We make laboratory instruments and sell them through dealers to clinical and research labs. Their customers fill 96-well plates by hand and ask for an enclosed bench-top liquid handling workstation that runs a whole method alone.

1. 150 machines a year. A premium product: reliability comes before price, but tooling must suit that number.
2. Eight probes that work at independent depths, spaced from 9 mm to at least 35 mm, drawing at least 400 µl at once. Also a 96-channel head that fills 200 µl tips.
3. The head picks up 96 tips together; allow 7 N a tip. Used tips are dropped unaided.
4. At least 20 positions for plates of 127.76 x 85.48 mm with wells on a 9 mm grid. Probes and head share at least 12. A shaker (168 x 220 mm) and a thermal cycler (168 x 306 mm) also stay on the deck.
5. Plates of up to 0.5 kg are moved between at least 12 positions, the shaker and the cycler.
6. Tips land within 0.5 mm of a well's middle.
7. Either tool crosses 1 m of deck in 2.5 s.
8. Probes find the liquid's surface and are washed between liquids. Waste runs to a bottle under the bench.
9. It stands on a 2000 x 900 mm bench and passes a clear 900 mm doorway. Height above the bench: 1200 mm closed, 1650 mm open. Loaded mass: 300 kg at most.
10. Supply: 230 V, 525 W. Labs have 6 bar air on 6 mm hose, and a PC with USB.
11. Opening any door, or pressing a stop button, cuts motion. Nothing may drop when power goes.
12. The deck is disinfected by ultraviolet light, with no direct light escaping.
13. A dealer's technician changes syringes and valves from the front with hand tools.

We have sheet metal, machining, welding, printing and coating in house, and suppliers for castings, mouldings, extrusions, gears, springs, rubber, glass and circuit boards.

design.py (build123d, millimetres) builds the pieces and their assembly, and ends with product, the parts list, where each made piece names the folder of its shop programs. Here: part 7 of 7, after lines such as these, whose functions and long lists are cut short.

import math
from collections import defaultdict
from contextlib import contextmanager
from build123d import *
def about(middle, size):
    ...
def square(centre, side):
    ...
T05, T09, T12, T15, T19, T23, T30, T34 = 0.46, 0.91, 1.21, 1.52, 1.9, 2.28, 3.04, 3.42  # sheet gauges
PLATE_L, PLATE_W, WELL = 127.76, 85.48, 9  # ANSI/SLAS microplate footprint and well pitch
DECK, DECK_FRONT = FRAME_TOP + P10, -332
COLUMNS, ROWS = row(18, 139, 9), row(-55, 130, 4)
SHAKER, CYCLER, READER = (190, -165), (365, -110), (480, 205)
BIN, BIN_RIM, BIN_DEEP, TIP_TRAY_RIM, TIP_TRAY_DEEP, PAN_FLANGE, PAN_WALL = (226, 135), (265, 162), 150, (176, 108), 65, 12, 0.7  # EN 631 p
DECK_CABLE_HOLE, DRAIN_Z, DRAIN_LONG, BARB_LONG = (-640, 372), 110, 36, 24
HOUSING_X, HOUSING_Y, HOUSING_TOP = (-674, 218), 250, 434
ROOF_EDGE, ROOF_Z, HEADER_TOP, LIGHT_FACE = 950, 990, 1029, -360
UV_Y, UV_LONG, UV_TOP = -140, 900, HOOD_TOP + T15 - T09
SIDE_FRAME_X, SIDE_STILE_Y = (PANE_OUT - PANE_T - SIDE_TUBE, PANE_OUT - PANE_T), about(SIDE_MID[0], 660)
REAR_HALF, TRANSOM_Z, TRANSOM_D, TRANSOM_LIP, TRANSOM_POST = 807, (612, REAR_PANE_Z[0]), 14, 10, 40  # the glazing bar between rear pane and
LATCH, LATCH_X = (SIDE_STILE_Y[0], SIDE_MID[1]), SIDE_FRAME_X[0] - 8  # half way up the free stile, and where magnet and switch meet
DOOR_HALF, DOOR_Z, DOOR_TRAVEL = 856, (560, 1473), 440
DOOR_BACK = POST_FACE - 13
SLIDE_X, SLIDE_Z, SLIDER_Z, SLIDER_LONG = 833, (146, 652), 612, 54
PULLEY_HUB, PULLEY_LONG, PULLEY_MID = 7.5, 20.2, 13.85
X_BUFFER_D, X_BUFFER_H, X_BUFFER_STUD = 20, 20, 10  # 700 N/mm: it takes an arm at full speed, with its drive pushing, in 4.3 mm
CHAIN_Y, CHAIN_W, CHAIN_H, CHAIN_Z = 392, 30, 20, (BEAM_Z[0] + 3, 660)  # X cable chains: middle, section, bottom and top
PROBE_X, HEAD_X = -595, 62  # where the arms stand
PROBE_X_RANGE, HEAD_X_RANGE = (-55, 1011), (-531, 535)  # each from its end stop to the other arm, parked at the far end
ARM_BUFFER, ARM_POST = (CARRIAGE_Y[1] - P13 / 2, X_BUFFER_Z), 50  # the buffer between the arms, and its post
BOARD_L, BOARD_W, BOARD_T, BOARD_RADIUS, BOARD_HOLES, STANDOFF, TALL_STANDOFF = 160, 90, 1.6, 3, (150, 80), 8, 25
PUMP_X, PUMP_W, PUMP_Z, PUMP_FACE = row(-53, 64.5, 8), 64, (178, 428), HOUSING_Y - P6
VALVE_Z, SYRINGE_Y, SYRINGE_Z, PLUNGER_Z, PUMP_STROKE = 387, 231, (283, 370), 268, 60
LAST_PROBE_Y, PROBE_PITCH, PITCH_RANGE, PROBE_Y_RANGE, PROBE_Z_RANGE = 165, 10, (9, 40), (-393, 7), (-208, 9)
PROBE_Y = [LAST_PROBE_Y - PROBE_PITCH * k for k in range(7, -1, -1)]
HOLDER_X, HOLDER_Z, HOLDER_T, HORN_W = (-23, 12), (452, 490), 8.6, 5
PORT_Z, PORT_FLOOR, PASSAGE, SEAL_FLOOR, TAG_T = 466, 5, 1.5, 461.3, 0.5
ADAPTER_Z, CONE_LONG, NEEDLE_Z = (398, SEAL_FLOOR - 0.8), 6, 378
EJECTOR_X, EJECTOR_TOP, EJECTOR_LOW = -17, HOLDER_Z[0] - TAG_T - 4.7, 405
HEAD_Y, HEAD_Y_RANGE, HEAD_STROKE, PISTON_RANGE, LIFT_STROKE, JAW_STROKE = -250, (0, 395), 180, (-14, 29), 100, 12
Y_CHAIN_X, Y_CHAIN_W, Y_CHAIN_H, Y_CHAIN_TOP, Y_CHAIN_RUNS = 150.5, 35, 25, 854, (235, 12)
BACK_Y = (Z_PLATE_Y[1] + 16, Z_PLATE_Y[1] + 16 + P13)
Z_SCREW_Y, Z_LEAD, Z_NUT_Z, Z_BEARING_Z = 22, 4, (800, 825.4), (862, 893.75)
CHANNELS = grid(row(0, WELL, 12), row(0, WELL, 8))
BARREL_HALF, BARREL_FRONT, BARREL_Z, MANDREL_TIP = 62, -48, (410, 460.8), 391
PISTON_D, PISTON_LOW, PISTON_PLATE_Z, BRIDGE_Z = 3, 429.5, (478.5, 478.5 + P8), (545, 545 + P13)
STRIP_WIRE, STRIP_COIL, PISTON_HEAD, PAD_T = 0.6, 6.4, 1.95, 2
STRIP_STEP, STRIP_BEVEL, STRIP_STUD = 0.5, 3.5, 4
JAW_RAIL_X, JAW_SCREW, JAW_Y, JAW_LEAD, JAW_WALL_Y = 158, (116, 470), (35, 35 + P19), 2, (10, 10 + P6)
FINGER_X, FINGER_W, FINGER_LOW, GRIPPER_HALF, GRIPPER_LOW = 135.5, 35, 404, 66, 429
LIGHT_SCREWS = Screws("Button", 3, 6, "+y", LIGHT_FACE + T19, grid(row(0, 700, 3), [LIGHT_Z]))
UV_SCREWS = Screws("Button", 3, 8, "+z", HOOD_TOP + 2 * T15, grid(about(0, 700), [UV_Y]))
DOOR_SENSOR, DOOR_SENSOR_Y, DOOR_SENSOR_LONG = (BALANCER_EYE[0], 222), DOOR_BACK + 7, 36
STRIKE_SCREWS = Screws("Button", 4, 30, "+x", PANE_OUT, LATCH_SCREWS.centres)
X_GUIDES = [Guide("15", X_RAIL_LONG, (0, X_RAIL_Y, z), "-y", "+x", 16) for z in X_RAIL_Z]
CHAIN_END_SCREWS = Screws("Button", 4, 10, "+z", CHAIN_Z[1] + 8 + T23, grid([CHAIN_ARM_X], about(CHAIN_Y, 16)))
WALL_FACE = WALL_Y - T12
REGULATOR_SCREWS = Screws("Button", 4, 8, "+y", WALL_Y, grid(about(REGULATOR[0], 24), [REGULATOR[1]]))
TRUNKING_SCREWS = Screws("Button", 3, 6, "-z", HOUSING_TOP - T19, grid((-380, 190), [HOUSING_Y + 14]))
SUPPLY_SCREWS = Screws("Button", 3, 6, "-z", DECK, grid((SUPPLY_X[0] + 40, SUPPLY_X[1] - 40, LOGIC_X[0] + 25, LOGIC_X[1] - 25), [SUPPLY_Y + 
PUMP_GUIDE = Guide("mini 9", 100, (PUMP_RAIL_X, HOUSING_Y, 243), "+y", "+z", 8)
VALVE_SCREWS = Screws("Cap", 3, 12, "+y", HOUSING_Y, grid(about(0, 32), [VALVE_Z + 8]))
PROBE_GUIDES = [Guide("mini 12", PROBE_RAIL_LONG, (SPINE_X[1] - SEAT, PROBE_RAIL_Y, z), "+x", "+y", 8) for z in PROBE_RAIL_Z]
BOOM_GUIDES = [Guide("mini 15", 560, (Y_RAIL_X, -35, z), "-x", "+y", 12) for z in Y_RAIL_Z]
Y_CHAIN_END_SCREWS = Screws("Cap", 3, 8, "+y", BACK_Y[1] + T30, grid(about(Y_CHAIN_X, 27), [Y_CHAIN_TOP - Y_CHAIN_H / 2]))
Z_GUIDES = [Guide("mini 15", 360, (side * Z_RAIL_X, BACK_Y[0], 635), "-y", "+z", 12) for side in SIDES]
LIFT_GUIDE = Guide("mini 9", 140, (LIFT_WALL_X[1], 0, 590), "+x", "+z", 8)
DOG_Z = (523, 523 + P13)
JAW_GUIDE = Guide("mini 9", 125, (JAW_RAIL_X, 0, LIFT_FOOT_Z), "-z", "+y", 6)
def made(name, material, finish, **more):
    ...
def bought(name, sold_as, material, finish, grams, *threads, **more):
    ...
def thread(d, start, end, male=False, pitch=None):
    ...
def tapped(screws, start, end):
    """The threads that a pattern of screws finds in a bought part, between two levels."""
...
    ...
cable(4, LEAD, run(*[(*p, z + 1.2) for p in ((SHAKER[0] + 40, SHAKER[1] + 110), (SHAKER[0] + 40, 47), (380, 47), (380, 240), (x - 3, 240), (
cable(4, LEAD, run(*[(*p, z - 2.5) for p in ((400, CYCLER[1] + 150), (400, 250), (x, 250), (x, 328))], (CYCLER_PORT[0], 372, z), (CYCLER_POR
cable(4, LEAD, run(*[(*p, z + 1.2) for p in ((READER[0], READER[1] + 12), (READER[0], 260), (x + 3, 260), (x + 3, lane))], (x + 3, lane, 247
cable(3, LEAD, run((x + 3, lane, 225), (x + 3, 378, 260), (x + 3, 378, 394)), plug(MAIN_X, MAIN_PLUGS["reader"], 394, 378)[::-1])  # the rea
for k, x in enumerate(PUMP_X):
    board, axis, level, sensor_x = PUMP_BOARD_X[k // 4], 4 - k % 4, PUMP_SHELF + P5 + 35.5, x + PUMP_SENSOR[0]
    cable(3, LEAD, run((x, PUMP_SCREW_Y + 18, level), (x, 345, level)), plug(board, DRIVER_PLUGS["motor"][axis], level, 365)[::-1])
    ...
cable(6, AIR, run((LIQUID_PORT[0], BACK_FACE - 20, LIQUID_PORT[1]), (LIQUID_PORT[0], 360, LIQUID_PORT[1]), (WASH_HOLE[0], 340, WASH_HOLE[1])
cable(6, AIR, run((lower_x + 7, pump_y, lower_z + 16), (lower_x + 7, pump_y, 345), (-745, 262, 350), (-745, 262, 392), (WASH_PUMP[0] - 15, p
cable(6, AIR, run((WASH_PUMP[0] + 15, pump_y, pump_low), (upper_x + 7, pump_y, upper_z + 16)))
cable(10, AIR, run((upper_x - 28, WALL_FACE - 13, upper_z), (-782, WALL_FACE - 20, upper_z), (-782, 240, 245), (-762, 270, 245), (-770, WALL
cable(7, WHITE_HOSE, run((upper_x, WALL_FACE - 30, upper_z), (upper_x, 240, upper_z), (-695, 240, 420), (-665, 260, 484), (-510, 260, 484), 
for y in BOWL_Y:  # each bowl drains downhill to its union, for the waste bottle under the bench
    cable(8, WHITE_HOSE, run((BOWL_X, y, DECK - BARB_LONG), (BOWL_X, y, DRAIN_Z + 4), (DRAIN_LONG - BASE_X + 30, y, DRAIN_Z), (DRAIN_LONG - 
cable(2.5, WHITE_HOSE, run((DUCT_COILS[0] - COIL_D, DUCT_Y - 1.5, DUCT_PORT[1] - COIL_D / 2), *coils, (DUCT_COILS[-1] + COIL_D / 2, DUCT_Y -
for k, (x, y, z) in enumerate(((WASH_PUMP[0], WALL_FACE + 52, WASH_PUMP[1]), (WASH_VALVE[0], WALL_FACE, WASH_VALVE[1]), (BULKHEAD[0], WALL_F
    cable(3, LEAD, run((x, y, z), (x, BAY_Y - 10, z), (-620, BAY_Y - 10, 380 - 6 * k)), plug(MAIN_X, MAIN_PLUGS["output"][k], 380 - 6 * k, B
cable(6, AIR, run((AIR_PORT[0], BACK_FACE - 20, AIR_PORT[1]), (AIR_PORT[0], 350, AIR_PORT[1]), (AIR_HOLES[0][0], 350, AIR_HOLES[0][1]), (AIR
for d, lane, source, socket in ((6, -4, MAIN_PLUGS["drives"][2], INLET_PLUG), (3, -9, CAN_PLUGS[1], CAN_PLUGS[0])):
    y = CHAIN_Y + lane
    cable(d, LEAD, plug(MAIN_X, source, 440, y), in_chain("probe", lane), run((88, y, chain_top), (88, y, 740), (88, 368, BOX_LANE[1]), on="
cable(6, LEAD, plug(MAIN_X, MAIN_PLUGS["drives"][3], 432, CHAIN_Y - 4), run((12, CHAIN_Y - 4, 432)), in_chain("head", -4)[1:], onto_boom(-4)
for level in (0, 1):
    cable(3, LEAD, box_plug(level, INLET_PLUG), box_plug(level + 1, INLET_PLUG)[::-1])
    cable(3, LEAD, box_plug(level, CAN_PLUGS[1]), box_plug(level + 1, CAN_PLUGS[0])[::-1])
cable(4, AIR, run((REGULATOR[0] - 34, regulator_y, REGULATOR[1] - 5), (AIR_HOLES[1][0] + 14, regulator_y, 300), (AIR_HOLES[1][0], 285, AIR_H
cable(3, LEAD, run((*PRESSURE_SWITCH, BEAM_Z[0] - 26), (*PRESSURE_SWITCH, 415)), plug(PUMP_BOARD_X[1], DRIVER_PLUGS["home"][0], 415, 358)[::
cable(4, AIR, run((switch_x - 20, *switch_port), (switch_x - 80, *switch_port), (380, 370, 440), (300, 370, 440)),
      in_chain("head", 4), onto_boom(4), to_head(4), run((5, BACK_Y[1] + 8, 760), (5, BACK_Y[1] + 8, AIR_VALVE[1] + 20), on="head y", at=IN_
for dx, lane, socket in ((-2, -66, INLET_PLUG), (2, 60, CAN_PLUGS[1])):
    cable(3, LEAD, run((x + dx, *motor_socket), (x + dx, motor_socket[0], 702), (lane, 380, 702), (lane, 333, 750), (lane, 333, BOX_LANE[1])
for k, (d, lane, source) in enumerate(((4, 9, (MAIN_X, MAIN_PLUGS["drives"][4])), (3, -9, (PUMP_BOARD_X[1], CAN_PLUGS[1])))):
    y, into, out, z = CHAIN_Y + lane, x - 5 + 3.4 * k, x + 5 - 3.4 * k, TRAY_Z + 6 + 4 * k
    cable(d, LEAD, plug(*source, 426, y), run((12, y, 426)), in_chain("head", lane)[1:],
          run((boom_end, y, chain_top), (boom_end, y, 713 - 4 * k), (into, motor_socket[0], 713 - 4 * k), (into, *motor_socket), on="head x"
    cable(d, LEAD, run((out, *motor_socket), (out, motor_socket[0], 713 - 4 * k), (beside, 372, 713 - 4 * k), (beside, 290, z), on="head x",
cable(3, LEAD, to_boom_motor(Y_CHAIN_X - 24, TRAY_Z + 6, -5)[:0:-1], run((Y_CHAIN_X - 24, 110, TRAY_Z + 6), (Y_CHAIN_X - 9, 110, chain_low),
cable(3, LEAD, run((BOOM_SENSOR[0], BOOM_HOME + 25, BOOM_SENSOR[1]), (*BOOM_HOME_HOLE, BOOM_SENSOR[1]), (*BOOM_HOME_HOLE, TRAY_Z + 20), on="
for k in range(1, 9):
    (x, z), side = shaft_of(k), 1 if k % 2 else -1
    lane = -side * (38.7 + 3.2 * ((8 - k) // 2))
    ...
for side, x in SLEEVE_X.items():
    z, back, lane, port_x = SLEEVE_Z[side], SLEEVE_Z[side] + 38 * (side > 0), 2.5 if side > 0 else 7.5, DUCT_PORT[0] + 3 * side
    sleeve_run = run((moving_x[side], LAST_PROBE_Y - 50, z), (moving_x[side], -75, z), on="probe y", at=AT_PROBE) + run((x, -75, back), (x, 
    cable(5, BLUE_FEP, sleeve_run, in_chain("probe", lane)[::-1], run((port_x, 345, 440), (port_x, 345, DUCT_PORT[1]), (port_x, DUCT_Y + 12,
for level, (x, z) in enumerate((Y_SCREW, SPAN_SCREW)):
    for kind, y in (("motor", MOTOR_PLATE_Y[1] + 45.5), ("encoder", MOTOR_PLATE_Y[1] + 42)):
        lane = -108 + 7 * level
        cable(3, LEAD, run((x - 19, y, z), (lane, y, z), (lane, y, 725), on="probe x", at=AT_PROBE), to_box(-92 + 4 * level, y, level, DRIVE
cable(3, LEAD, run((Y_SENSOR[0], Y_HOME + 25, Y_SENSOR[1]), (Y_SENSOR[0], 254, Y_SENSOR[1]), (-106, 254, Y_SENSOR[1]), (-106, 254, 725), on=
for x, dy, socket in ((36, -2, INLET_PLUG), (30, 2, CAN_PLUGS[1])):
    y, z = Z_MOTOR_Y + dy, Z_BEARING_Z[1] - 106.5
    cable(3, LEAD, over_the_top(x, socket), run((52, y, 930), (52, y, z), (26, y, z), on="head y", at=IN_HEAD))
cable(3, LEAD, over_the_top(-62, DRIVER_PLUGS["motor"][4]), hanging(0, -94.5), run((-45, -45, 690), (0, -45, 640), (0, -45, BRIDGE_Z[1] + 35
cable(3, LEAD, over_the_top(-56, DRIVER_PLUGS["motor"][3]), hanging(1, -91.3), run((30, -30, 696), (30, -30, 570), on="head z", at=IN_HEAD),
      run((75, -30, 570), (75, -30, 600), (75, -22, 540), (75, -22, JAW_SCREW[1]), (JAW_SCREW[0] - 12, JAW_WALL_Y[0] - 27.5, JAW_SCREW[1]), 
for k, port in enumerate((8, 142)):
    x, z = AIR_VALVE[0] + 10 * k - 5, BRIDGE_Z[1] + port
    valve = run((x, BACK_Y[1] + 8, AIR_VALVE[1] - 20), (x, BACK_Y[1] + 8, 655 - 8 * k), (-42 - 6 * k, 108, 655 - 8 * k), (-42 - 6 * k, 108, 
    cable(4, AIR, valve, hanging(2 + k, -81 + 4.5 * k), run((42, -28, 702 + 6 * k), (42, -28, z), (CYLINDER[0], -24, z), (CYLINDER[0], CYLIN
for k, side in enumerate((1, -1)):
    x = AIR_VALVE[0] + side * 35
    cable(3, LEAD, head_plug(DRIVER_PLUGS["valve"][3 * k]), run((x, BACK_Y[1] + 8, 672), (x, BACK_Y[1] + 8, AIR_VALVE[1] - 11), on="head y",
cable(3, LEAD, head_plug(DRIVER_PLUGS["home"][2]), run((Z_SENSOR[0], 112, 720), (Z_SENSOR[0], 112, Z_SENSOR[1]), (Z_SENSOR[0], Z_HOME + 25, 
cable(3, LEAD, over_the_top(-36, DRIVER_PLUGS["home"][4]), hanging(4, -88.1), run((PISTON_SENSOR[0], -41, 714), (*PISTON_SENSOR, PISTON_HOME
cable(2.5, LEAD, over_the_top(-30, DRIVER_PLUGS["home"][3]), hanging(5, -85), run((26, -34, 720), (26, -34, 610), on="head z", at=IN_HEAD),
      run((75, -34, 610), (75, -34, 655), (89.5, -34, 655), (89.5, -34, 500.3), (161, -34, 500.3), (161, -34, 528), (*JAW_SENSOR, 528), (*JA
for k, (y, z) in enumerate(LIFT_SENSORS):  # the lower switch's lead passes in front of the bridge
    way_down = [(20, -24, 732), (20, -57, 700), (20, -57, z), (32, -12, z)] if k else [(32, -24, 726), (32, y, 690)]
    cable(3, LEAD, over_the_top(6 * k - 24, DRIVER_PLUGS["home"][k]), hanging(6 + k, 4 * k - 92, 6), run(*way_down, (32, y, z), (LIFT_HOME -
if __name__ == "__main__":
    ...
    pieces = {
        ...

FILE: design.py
        **bought("Button nut", "panel nut M16 x 1", "brass", "nickel", 2, thread(16, (0, 0, 0), (0, 0, 3), pitch=1)),
        **made("X stop", ALU, "aluminium"), **made("X striker", TUBE, "zinc steel"),
        **bought("X buffer", "polyurethane buffer 20 x 20, 90 Shore A, stud M6", "TPU", "black rubber", 13, thread(6, (0, 0, 0), (0, 0, -X_BUFFER_STUD), male=True)),
        **bought("Buffer post", "hexagon standoff M6 x 50, male and female", "steel", "zinc steel", 33, thread(6, (0, 0, 0), (0, 0, -12), male=True), thread(6, (0, 0, ARM_POST), (0, 0, ARM_POST - 15))),
        **made("Drive plate", TUBE, "zinc steel"), **made("Bearing housing", ALU, "aluminium"), **made("Drive pinion", "steel C45", "blackened steel"), **made("Chain arm", STEEL, BLACK),
        "Bearing outer ring": {"bought": "BEARING 608"}, "Bearing inner ring": {"bought": "BEARING 608"},
        **motor_set("Axis", 23, "closed-loop stepper motor NEMA 23 with encoder and CAN driver, 1.2 N m, 24 V 2.8 A", 900, 17),
        **bought("Pulley spacer", "spacer sleeve 8.2 x 11", "steel", "zinc steel", 2), **bought("Drive spacer", "spacer sleeve 5.3 x 10 x 24", "steel", "zinc steel", 10),
        **bought("Large pulley", "timing pulley HTD 3M, 60 teeth, 9 mm belt, bore 8", "aluminium", "aluminium", 90, thread(4, (0, 4, PULLEY_HUB / 2), (0, 12, PULLEY_HUB / 2))),
        **bought("Small pulley", "timing pulley HTD 3M, 20 teeth, 9 mm belt, bore 8", "aluminium", "aluminium", 10, thread(4, (0, 4, PULLEY_HUB / 2), (0, 8, PULLEY_HUB / 2))),
        **bought("X belt", "timing belt HTD 3M, 9 wide, endless, 276 long", "rubber", "black rubber", 6, flexible=True),
        **x_chain_set("probe"), **x_chain_set("head"),
        **bought("Chain bracket", "end bracket for cable chain 30 x 20", "PA6", "black plastic", 6, *tapped(CHAIN_END_SCREWS, CHAIN_Z[1] + 8, CHAIN_Z[1])),
        **made("Column", ALU, ANODISED), **made("Beam", ALU, ANODISED), **made("Chain tray", BENT_ALU, BLACK),
        **guide_set("X", X_GUIDES[0], 2145, 180),
        **bought("X rack", "gear rack module 1, 12.7 x 12.7 x 1500, counterbored", "steel C45", "ground steel", 1700),
        **made("Rear wall", BENT_ALU, BLACK), **made("Tube duct", PROFILE, PALE), **made("Pump housing", STEEL, BLACK), **made("Service plate", BENT_ALU, BLACK), **made("Electronics tray", "galvanised steel DX51D", "zinc steel"),
        **bought("Trunking", "mini trunking 20 wide with corner", "PVC", "#c9ccd0 plastic", 60, *tapped(TRUNKING_SCREWS, HOUSING_TOP, HOUSING_TOP + 5.5)),
        **bought("Manifold", "nine-port manifold, 1/4-28, with an elbow on its centre port", "PEEK", "#d5d6d8 plastic", 28, *[thread(3, (x, 0, 0), (x, 0, 8)) for x in about(0, 20)]),
        **bought("Wash pump", "peristaltic pump with stepper, 24 V 12 W, 150 ml/min", "PA6", "black plastic", 310, *[thread(3, (x, 0, 0), (x, 0, 6)) for x in about(0, 48)]),
        **bought("Wash valve", "solenoid isolation valve 3/2, 24 V 3 W", "PEEK", "#d9d6cc plastic", 55, *[thread(3, (x, 0, 0), (x, 0, 7)) for x in about(0, 20)]),
        **bought("Air regulator", "filter regulator with gauge, 0.5 to 7 bar, 6 mm push-in", "zinc", "#b9bcc0 paint", 240, *tapped(REGULATOR_SCREWS, WALL_FACE, WALL_FACE - 9)),
        **bought("Pressure switch", "in-line pressure switch, set to 3.5 bar, 4 mm push-in, NPN, 24 V 20 mA", "PBT-GF30", "black plastic", 22),
        **bought("Motor supply", "enclosed power supply 100-240 V to 24 V 500 W", "aluminium", "aluminium", 1300, *tapped(SUPPLY_SCREWS, DECK + T15, DECK + 7.5)[:2]),
        **bought("Logic supply", "enclosed power supply 100-240 V to 5 V 25 W", "aluminium", "aluminium", 300, *tapped(SUPPLY_SCREWS, DECK + T15, DECK + 7.5)[2:]),
        **bought("Wall bush", "cable grommet 14 x 4", "rubber", "black rubber", 0.6), **bought("Tray bush", "cable grommet 20 x 4", "rubber", "black rubber", 0.9), **bought("Earth tag", "ring terminal M4", "copper", "tin", 0.5),
        **bought("Toothed washer", "serrated lock washer DIN 6798 A 4.3", "steel", "zinc steel", 0.2), **bought("P-clip", "nylon P-clip 10", "PA6", "black plastic", 0.8),
        **bought("Contactor", "mini contactor, three poles of 20 A in parallel, mirror contact, coil 24 V 3 W with suppressor", "PA6", "#c9ccd0 plastic", 225),
        **bought("Standoff", "hexagon standoff M3 x 8, male and female", "brass", "brass", 2, thread(3, (0, 0, 0), (0, 0, -4), male=True), thread(3, (0, 0, STANDOFF), (0, 0, STANDOFF - 6))),
        **made("Main board", "FR4", "green plastic"), **made("Driver board", "FR4", "green plastic"),
        **made("Pump face", ALU, ANODISED), **made("Pump bracket", ALU, "aluminium"), **made("Pump carriage", ALU, "aluminium"),
        **guide_set("Pump", PUMP_GUIDE, 38, 16),
        **motor_set("Pump", 17, PUMP_MOTOR := "lead screw stepper motor NEMA 17 x 40, Tr8 x 8, 0.42 N m, 24 V 1.5 A", 270, 50),
        **bought("Pump nut", PUMP_MOTOR, "brass", "brass", 14, *[thread(3, (x, 0, 0), (x, 0, 4.6)) for x in about(0, 16)]),
        **bought("Valve", "three-port syringe valve with actuator, PCTFE, 1/4-28, 24 V 4 W", "PCTFE", "#dfe0e2 plastic", 95, thread(6.35, (0, SYRINGE_Y, SYRINGE_Z[1]), (0, SYRINGE_Y, SYRINGE_Z[1] + 7), pitch=0.907), *tapped(VALVE_SCREWS, PUMP_FACE, PUMP_FACE - 6)),
        **bought("Syringe", "glass syringe 500 microlitres, 60 stroke, 1/4-28", "glass", "#d8dde0 plastic", 14, thread(6.35, (0, 0, SYRINGE_Z[1]), (0, 0, SYRINGE_Z[1] + 6), True, 0.907)),
        **bought("Plunger", "glass syringe 500 microlitres, 60 stroke, 1/4-28", "stainless steel", BRIGHT, 8),
        **bought("Plunger spacer", "spacer sleeve 3.2 x 7 x 26.5", "stainless steel", BRIGHT, 6),
        **bought("Home sensor", "inductive proximity switch M5, 24 V 10 mA", "stainless steel", BRIGHT, 4, thread(5, (0, 0, 0), (0, 0, 25), male=True)),
        **made("Nest", BENT_ALU, ANODISED), **made("Nest seat", BENT_ALU, ANODISED), **made("Nest spring", STAINLESS, BRIGHT, flexible=True), **made("Riser", ALU, ANODISED),
        **made("Waste cover", STAINLESS, BRIGHT), **made("Tip store", STAINLESS, "#55585d paint"), **made("Tip chute", "PETG", "white plastic"), **made("Wash bowl", "acetal (POM)", "white plastic"),
        **bought("Waste bin", "stainless pan GN 1/4, 150 deep", "stainless steel", BRIGHT, 720), **bought("Tip tray", "polypropylene pan GN 1/9, 65 deep", "PP", "#cdd1e6 plastic", 40),
        **bought("Drain barb", "hose barb 6, M10 x 1, with captive sealing ring", "PP", "white plastic", 2, thread(10, (0, 0, 0), (0, 0, 8), True, 1)),
        **bought("Drain union", "bulkhead push-in union 8, M16 x 1", "PP", "black plastic", 6, thread(16, (0, 0, 0), (0, 0, -DRAIN_LONG), True, 1)),
        **bought("Port nut M16", "panel nut M16 x 1, 5 high", "brass", "nickel", 4, thread(16, (0, 0, 0), (0, 0, 5), pitch=1)),
        **bought("White plate", "microplate, 96 wells", "PP", "white plastic", 60, prop=True), **bought("Blue plate", "microplate, 96 wells", "PP", "#2c4fb5 plastic", 60, prop=True),
        **bought("Deep-well plate", "deep-well plate, 96 wells", "PP", "white plastic", 130, prop=True), **bought("Blue reservoir", "deep-well plate, 96 wells", "PP", "#62a4ee plastic", 130, prop=True),
        **bought("PCR plate", "PCR plate, 96 wells", "PP", "white plastic", 35, prop=True), **bought("Trough", "reagent trough, four chambers", "PP", "#cdd1e6 plastic", 60, prop=True),
        **bought("Tip box", "tip box", "PP", "black plastic", 60, prop=True), **bought("Box lid", "tip box lid", "PS", "#9ea3b2 plastic", 30, prop=True),
        **bought("Blue tip wafer", "tip wafer, 96 places", "PP", "#7db4f2 plastic", 30, prop=True), **bought("Black tip wafer", "tip wafer with 96 conductive tips", "PP", "#2a2c33 plastic", 45, prop=True),
        **bought("Shaker", "microplate shaker, two places, 24 V 20 W", "aluminium", ANODISED, 1900),
        **bought("Thermal cycler", "on-deck thermal cycler, 96 wells, with its own supply", "aluminium", "#23283a paint", 3500), **bought("Cycler drawer", "on-deck thermal cycler, 96 wells, with its own supply", "aluminium", "aluminium", 300),
        **bought("Barcode reader", "barcode reader on a stand, 5 V 1 W", "aluminium", "aluminium", 220),
        **made("Probe carriage plate", ALU, ANODISED), **made("Spine", ALU, ANODISED), **made("Stay", ALU, ANODISED), **made("Front plate", ALU, ANODISED), **made("Motor plate", ALU, ANODISED),
        **made("Sled", ALU, "aluminium"), **made("Channel carrier", ALU, "aluminium"), **made("Channel block", ALU, ANODISED),
        **made("Probe pinion", "brass C360", "brass"), **made("Pinion keeper", "brass C360", "brass"), **made("Probe rack", TURNED, BRIGHT), **made("Probe tube", STAINLESS, BRIGHT),
        **made("Probe holder", "acetal (POM)", "black plastic", threads=[thread(5, (0, 0, HOLDER_Z[0]), (0, 0, SEAL_FLOOR - 1.2)), thread(5, (HOLDER_X[1], 0, PORT_Z), (PORT_FLOOR + 1.2, 0, PORT_Z))]),
        **made("Tip adapter", "stainless steel 316", "blackened steel", threads=[thread(5, (0, 0, EJECTOR_TOP - 0.5), (0, 0, ADAPTER_Z[1] - 0.4), male=True)]), **made("Needle", "stainless steel 316", BRIGHT),
        **made("Ejector foot", ALU, ANODISED), **made("Ejector sleeve", STAINLESS, "blackened steel"), **made("Ejector spring", STAINLESS, BRIGHT),
        **bought("Tube fitting", "flangeless nut M5 with ETFE ferrule for 2 mm tube", "PEEK", "#d5d6d8 plastic", 0.6, thread(5, (0, 0, 1.5), (0, 0, 9), male=True)),
        "Probe seal": {"bought": "ORING 2x1", "material": "rubber FKM"}, **bought("Sensing tag", "ring terminal M5, 0.5 thick", "copper", "tin", 0.4),
        **bought("Drag plunger", "spring plunger M5 x 18 with acetal pin, 5 to 18 N, locking patch", "stainless steel", BRIGHT, 1.6, thread(5, (0, 0, 0), (0, 0, 18), male=True)),
        **bought("Rack bush", "dry-running polymer sleeve bearing 6 x 7 x 10", "acetal (POM)", "#e0d070 plastic", 0.15), **bought("Probe tube bush", "dry-running polymer sleeve bearing 5 x 6 x 10", "acetal (POM)", "#e0d070 plastic", 0.13),
        **bought("Spring pin", "slotted spring pin ISO 8752 2 x 8, stainless", "stainless steel", BRIGHT, 0.12, flexible=True),
        **made("Square shaft", STAINLESS, BRIGHT), **made("Coupler", "brass C360", "brass"), **made("Shaft journal", "brass C360", "brass"),
        **made("Inner link", STAINLESS, BRIGHT), **made("Outer link", STAINLESS, BRIGHT), **made("Inner end link", STAINLESS, BRIGHT), **made("Outer end link", STAINLESS, BRIGHT),
        **made("Left arm cover", BENT_ALU, BLACK), **made("Right arm cover", BENT_ALU, BLACK), **made("Arm nose", BENT_ALU, BLACK), **made("Nose strip", BENT_ALU, BLACK),
        **made("Board box", BENT_ALU, BLACK), **made("Box back", STEEL, BLACK), **made("Sensing board", "FR4", "black plastic"),
        **guide_set("Probe Y", PROBE_GUIDES[0], 332, 34),
        **motor_set("Probe", 14, "stepper motor NEMA 14 x 42 with encoder, 0.3 N m, 24 V 1.2 A", 240, 8),
        **motor_set("Probe Y", 17, Y_MOTOR := "lead screw stepper motor NEMA 17 x 40 with encoder, screw 10 x 25, 0.42 N m, 24 V 1.5 A", 300, 330),
        **bought("Probe Y nut", Y_MOTOR, "acetal (POM)", "white plastic", 6),
        **bought("Screw bush", "sintered bush 6 x 9 x 8", "bronze", "bronze", 2), "Shim washer": {"bought": "ISO7089 M3"},
        **bought("Link spacer", "spacer sleeve 4.1 x 7 x 4", "brass", "brass", 0.8),
        **bought("Link bush", "PTFE-lined hinge bush 4 x 5 x 1.9, clearance-free, preloaded on its pin", "PTFE", "#55585d plastic", 0.07),
        **bought("Centre pivot", "precision shoulder screw 4 x 8, M3", "stainless steel", BRIGHT, 2, thread(3, (0, 0, 0), (0, 0, -4), male=True)),
        **bought("End pivot", "precision shoulder screw 4 x 2, M3", "stainless steel", BRIGHT, 1.2, thread(3, (0, 0, 0), (0, 0, -3), male=True)),
        **bought("Tall standoff", "hexagon standoff M3 x 25, male and female", "brass", "brass", 5, thread(3, (0, 0, 0), (0, 0, -6), male=True), thread(3, (0, 0, TALL_STANDOFF), (0, 0, TALL_STANDOFF - 6))),
        **made("Head carriage plate", ALU, ANODISED), **made("Boom", ALU, ANODISED), **made("Front mount", ALU, "aluminium"), **made("Rear mount", ALU, "aluminium"),
        **made("Boom cover", BENT_ALU, BLACK), **made("Boom tray", BENT_ALU, BLACK), **made("Chain strap", STEEL, BLACK), **made("Y plate", ALU, ANODISED), **made("Nut arm", ALU, "aluminium"),
        **made("Back plate", ALU, ANODISED), **made("Head cover", BENT_ALU, BLACK), **made("Crown", BENT_ALU, BLACK), **made("Crown lid", BENT_ALU, BLACK), **made("Board guard", BENT_ALU, BLACK),
        **made("Z bearing block", ALU, "aluminium"), **made("Z motor plate", TUBE, "zinc steel"), **made("Z nut block", ALU, "aluminium"), **made("Z plate", ALU, ANODISED),
        **made("Cylinder block", ALU, ANODISED), **made("Mandrel", TURNED, BRIGHT), **made("Seal plate", ALU, "aluminium"), **made("Piston", STAINLESS, "ground steel"),
        **made("Piston plate", ALU, "aluminium"), **made("Piston cap", ALU, "aluminium"), **made("Bridge", ALU, "aluminium"), **made("Stripper plate", ALU, "aluminium"), **made("Stripper spring", STAINLESS, BRIGHT),
        **made("Z rib", ALU, "aluminium"), **made("Lift wall", ALU, "aluminium"), **made("Lift arm", BENT_ALU, "aluminium"), **made("Lift dog", ALU, "aluminium"), **made("Jaw wall", ALU, "aluminium"), **made("Jaw", ALU, "aluminium"),
        **made("Finger", STAINLESS, BRIGHT), **made("Finger pad", "foam", "black rubber"), **made("Gripper cover", BENT_ALU, BLACK),
        **guide_set("Boom", BOOM_GUIDES[0], 590, 59), **guide_set("Z", Z_GUIDES[0], 380, 59), **guide_set("Lift", LIFT_GUIDE, 53, 16), **guide_set("Jaw", JAW_GUIDE, 49, 16),
        **motor_set("Boom", 23, BOOM_MOTOR := "ball screw stepper motor NEMA 23, closed loop with CAN driver, screw 12 x 20, 1.2 N m, 24 V 2.8 A", 850, 420),
        **bought("Boom nut", BOOM_MOTOR, "steel", "ground steel", 125),
        **motor_set("Brake", 23, "closed-loop stepper motor NEMA 23 with encoder, power-off brake and CAN driver, 1.2 N m, 24 V 2.8 A", 1300, 17),
        **bought("Z screw", Z_SCREW := "ball screw and nut 12 x 4, thread 270 long, 8.8 kN", "steel", "ground steel", 255, thread(10, (0, 0, Z_BEARING_Z[1] - 0.5), (0, 0, Z_BEARING_Z[1] + 5.75), True, 1)),
        **bought("Z nut", Z_SCREW, "steel", "ground steel", 125), **bought("Bearing shim", "shim ring 10 x 15 x 0.5", "steel", "ground steel", 0.4), "Z lock nut": {"bought": "ISO4035 M10x1"},
        **bought("Z bearing outer ring", Z_BEARING := "angular contact ball bearing 7000 A, 10 x 26 x 8, 30 degrees, matched for pairs, C0 2.6 kN", "bearing steel", "ground steel", 12),
        **bought("Z bearing inner ring", Z_BEARING, "bearing steel", "ground steel", 7),
        **bought("Z belt", "timing belt HTD 3M, 9 wide, endless, 204 long", "rubber", "black rubber", 5, flexible=True),
        **motor_set("Piston", 17, PISTON_MOTOR := "non-captive lead screw stepper motor NEMA 17 x 40, Tr8 x 2, 0.42 N m, 24 V 1.5 A", 250, 25),
        **bought("Piston screw", PISTON_MOTOR, "stainless steel 304", "ground steel", 45, thread(6, (0, 0, 0), (0, 0, -8), male=True)),
        **bought("Piston rod", "hardened and ground shaft 6 h6 x 100", "steel", "ground steel", 22), **made("Piston bush", "phosphor bronze", "bronze"),
        "Piston seal": {"bought": "ORING 3x1", "material": "rubber FKM"},
        **bought("Stripper rod", "precision shoulder screw 4 x 65, M3", "stainless steel", BRIGHT, 7, thread(3, (0, 0, 0), (0, 0, -STRIP_STUD), male=True)),
        **bought("Lift cylinder", "air cylinder ISO 6432, bore 12, stroke 100, 4.5 bar", "stainless steel", BRIGHT, 95, thread(16, (0, 0, 0), (0, 0, -17), True, 1.5)),
        **bought("Lift rod", "air cylinder ISO 6432, bore 12, stroke 100, 4.5 bar", "stainless steel", "ground steel", 35, thread(6, (0, 0, DOG_Z[1] - BRIDGE_Z[1] + 3), (0, 0, DOG_Z[0] + 0.5 - BRIDGE_Z[1]), male=True)),
        **bought("Air valve", "solenoid valve 5/3, closed centre, with exhaust throttles, 4 mm push-in, two coils of 24 V 1 W", "aluminium", "aluminium", 80),
        **motor_set("Jaw", 11, JAW_MOTOR := "lead screw stepper motor NEMA 11 x 32, left and right screws 5 x 2, 0.08 N m, 24 V 0.7 A", 110, 18),
        **bought("Jaw nut", JAW_MOTOR, "brass", "brass", 4, thread(10, (0, 0, 0), (0, 0, -7.5), True, 1)),
        **bought("Boom chain", "cable chain 35 x 25, bend radius 70", "PA6", "black plastic", 110, *[thread(4, (Y_CHAIN_RUNS[0] - 10, y, 0), (Y_CHAIN_RUNS[0] - 10, y, 5)) for y in about(0, 16)], flexible=True),
        **bought("Boom chain bracket", "end bracket for cable chain 35 x 25", "PA6", "black plastic", 6, *tapped(Y_CHAIN_END_SCREWS, BACK_Y[1], BACK_Y[1] - 8)),
        **made("Rear cover", BENT_ALU, BLACK),
        **bought("Fan", "fan 80 x 25, 24 V 2 W", "PBT-GF30", "black plastic", 75, *[thread(4, (u, v, 0), (u, v, 12)) for u, v in square((0, 0), 71.5)]),
        **bought("Mains inlet", "IEC C14 inlet with two fuses 6.3 A and filter, 250 V", "PA6", "black plastic", 55),
        **bought("Data port", "USB bulkhead socket M22", "PA6", "black plastic", 12, thread(22, (0, 0, 0), (0, 0, -22), True, 1)),
        **bought("Cycler port", "bulkhead socket M22 for the thermal cycler's own supply and controller", "PA6", "black plastic", 14, thread(22, (0, 0, 0), (0, 0, -22), True, 1)),
        **bought("Fluid port", "bulkhead push-in union 6, M14 x 1", "brass", "nickel", 20, thread(14, (0, 0, 0), (0, 0, -22), True, 1)),
        **bought("Port nut M22", "panel nut M22 x 1", "brass", "nickel", 5, thread(22, (0, 0, 0), (0, 0, 3), pitch=1)),
        **bought("Port nut M14", "panel nut M14 x 1", "brass", "nickel", 3, thread(14, (0, 0, 0), (0, 0, 4), pitch=1)),
        **made("Front post block", ALU, ANODISED), **made("Rear post block", ALU, ANODISED),
        **made("Left front post", STEEL, BLACK), **made("Right front post", STEEL, BLACK), **made("Left rear post", STEEL, BLACK), **made("Right rear post", STEEL, BLACK),
        **made("Left roof rail", STEEL, BLACK), **made("Right roof rail", STEEL, BLACK), **made("Rear rail", STEEL, BLACK), **made("Header", STEEL, BLACK),
        **made("Cross bar", STEEL, BLACK), **made("Bar gusset", STAINLESS, BRIGHT), **made("Lid", BENT_ALU, BLACK),
        **made("Hood front", BENT_ALU, BLACK), **made("Hood rear", BENT_ALU, BLACK), **made("Left hood side", BENT_ALU, BLACK), **made("Right hood side", BENT_ALU, BLACK),
        **made("Door rail", PROFILE, PALE), **made("Door stile", PROFILE, PALE), **made("Door handle", PROFILE, PALE), **made("Corner key", ALU, "aluminium"), **made("Door shoe", "acetal (POM)", "black plastic"),
        **made("Door pane", "acrylic", "clear"), **made("Side pane", "acrylic", "clear"), **made("Rear pane", "acrylic", "clear"),
        **made("Side door front stile", PROFILE, BLACK), **made("Side door rear stile", PROFILE, BLACK), **made("Side door rail", PROFILE, BLACK),
        **made("Rear transom", PROFILE, BLACK), **made("UV shade", BENT_ALU, "aluminium"),
        **bought("Transom post", "hexagon standoff M4 x 40, male and female", "steel", "zinc steel", 16, thread(4, (0, 0, 0), (0, 0, -8), male=True), thread(4, (0, 0, TRANSOM_POST), (0, 0, TRANSOM_POST - 10))),
        **bought("Post shim", "shim ring 4 x 8 x 0.5", "steel", "ground steel", 0.2),
        **bought("Light bar", "LED light bar, blue, 24 V 15 W, 1566 long", "PC", "#3a46ff plastic", 330, *tapped(LIGHT_SCREWS, LIGHT_FACE, LIGHT_FACE - 5.5)),
        **bought("UV lamp", "UV-C lamp T5 with holder and ballast, 24 V 21 W", "aluminium", "aluminium", 420, *tapped(UV_SCREWS, UV_TOP, UV_TOP - 7)),
        **bought("Door track", "linear slide 28 x 13, track 506 with slider", "steel", "#c9ccd0 paint", 410),
        **bought("Door slider", "linear slide 28 x 13, track 506 with slider", "steel", "zinc steel", 60),
        **bought("Slot nut", "slot nut 6, two holes M4", "steel", "zinc steel", 13, *[thread(4, (0, DOOR_BACK - 2, z), (0, DOOR_BACK - 6, z)) for z in about(SLIDER_Z, 30)]),
        **bought("Door buffer", "rubber buffer 22 x 11, stud M4", "rubber", "black rubber", 7, thread(4, (0, 0, 0), (0, 0, -4), male=True)),
        **bought("Door sensor", "coded magnetic safety switch M8 x 36, two contacts, 24 V 0.25 A", "stainless steel", BRIGHT, 10, thread(8, (0, 0, 0), (0, 0, DOOR_SENSOR_LONG), True, 1)),
        **bought("Door target", "coded actuator magnet 8 x 6, stud M3", "stainless steel", BRIGHT, 2.5, thread(3, (0, 0, 0), (0, 0, -5), male=True)),
        **bought("Door balancer", BALANCERS := "spring balancer with two separately sprung tapes of 38 N, adjustable by 20%, 500 travel", "steel", "black plastic", 250, *[thread(4, (0, 0, z), (0, 9, z)) for z in about(0, 40)]),
        **bought("Balancer tape", BALANCERS, "stainless spring steel 301", BRIGHT, 2, flexible=True),
        **bought("Balancer eye", BALANCERS, "steel", "zinc steel", 3),
        **bought("Door detent", DETENTS := "spring plunger M8 x 1 x 22 with acetal pin, stroke 2.3, 10 to 20 N", "stainless steel", BRIGHT, 6, thread(8, (0, 0, 0), (0, 0, 22), True, 1)),
        **bought("Detent pin", DETENTS, "acetal (POM)", "white plastic", 0.2), "Lock nut M8": {"bought": "ISO4035 M8x1"},
        **bought("Hinge fixed leaf", "butt hinge 44 x 48", "stainless steel", ANODISED, 26), **bought("Hinge door leaf", "butt hinge 44 x 48", "stainless steel", ANODISED, 18),
        **bought("Door switch", "coded safety switch with two contacts and holding magnet 30 N, 24 V 0.5 A", "PA6", "black plastic", 60),
        **bought("Door magnet", "coded actuator magnet 44 x 20", "PA6", "black plastic", 18, *tapped(STRIKE_SCREWS, SIDE_FRAME_X[0], LATCH_X)),
        **bought("Knob", "mushroom knob 20, M4", "bakelite", "black plastic", 6, thread(4, (0, 0, 0), (0, 0, 11))),

        **{name: {"bought": standard} for name, standard in plan.standards.items()},
    }

    def all_eight(joint, value):
        return {f"{joint} {k}": value for k in range(1, 9)}


    def probes_over(x, y):
        return {"probe x": x - PROBE_X, "probe y": y + 3.5 * WELL - LAST_PROBE_Y} | CLOSED


    def head_over(x, y):
        return {"head x": x - HEAD_X, "head y": y - HEAD_Y}


    CLOSED = {"span": 7 * (PROBE_PITCH - WELL)}  # the probes at the wells' pitch
    product = {
        "name": "Fontus liquid handling workstation",
        "yearly": 150,
        "pieces": pieces, "bodies": plan.bodies, "joins": plan.joins, "joints": plan.joints, "stops": stops, "couples": plan.couples, "loops": plan.loops,
        "drives": plan.drives, "springs": springs, "followers": followers, "order": plan.order, "beside": [tip_tray],
        # 24 V, 21 A (motor supply), to the main board, which fuses every branch:
        #   standby, 2 A: the safety loop, the X home switches and, on a fourth CAN wire, the boards' logic and encoders, so that positions are kept;
        #   lights, 2 A: light bar and fan;
        #   drives, behind two contactors in series: five branches of 7.5 A (pumps 1 to 4, pumps 5 to 8, probe arm, head, head arm's X and Y motors),
        #     and one of 3 A for the UV lamp, wash pump, two wash valves and shaker. Motor currents below are phase currents; the branches draw 6 A at most.
        # Safety loop: two channels, each through the stop button, both side doors' switches and both of the front door's, to one contactor's coil.
        #   The controller reads both channels and the mirror contacts, and lets the coils pull in only after both contactors have dropped out.
        # 5 V, 5 A (logic supply): the barcode reader, whose serial pair goes to the main board. The thermal cycler has its own socket in the rear cover.
        # Two driver boards in the bay: eight pump motors at 1.5 A, with their valves and home switches, one lead each through the rear wall; the second also reads the air's pressure switch.
        # Probe chain, 24 V and CAN: two driver boards for eight Z motors at 1.2 A, the Y and span motors at 1.5 A, their encoders and the Y home switch
        #   (the probes home on their horns, the span on the closed blocks); the sensing board for the eight level-sensing wires; the X motor at 2.8 A with its own driver.
        # Head chain, two 24 V leads, CAN and air: the X, Y and Z motors at 2.8 A with their own drivers, which also read the Y home switch and work the Z brake;
        #   one driver board for the piston motor at 1.5 A, the jaw motor at 0.7 A, the home switches of Z, pistons and jaws, the lift's two end switches, and both coils of the gripper's air valve.
        #   The head moves only while the pressure switch is made and the end switch of the lift's commanded position is seen.
        # CAN is one line, terminated in its two end motors: probe X motor, the probe arm's boards, main board, pump boards, head X motor, Y motor, head board, Z motor.
        "cables": plan.cables,
        "tools": [{"on": needles[k], "at": [PROBE_X, PROBE_Y[k - 1], NEEDLE_Z], "payload_kg": 0.01} for k in (1, 8)]
        + [{"on": mandrels[0], "at": [HEAD_X + CHANNELS[0][0], HEAD_Y + CHANNELS[0][1], MANDREL_TIP], "payload_kg": 0.1},
           {"on": fingers[0], "at": [HEAD_X + FINGER_X, HEAD_Y, FINGER_LOW + 10], "payload_kg": 0.5}],
        "spec": {"size": [1727, 838, 1473], "grams": 215000, "volts": 230, "watts": 525},
        "show": [
            {"move": {"door": -DOOR_TRAVEL}, "seconds": 0.7},
            {"move": {"probe x": 170, "probe y": -170, "span": -180, "head x": 220, "head y": 200}, "seconds": 0.6},
            {"move": probes_over(COLUMNS[2] + 15, ROWS[0]) | head_over(COLUMNS[4], ROWS[2]), "seconds": 0.6},
            {"move": all_eight("probe z", -190) | CLOSED | {"head z": -174}, "seconds": 0.6},
            {"move": all_eight("syringe", -45) | CLOSED | {"pistons": 25}, "seconds": 0.5},
            {"move": all_eight("probe z", 0) | CLOSED | {"head z": -60}, "seconds": 0.5},
            {"move": probes_over(COLUMNS[0] + WELL / 2, ROWS[0]) | head_over(*BIN), "seconds": 0.6},
            {"move": all_eight("probe z", -153) | CLOSED | {"head z": -120}, "seconds": 0.5},
            {"move": all_eight("syringe", 0) | CLOSED | {"pistons": PISTON_RANGE[0]}, "seconds": 0.5},
            {"move": all_eight("probe z", 0) | CLOSED | {"head z": 0, "pistons": 0}, "seconds": 0.5},
            {"move": {"probe x": PROBE_X_RANGE[0], "probe y": PROBE_Y_RANGE[1]} | CLOSED | head_over(SHAKER[0] - FINGER_X, SHAKER[1] - 60), "seconds": 0.6},
            {"move": all_eight("probe z", PROBE_Z_RANGE[1]) | CLOSED | {"head z": -97, "gripper lift": -LIFT_STROKE}, "seconds": 0.5},
            {"move": CLOSED | {"jaws": round(JAW_Y[1] - PAD_T - PLATE_W / 2, 1)}, "seconds": 0.3},
        ],
    }
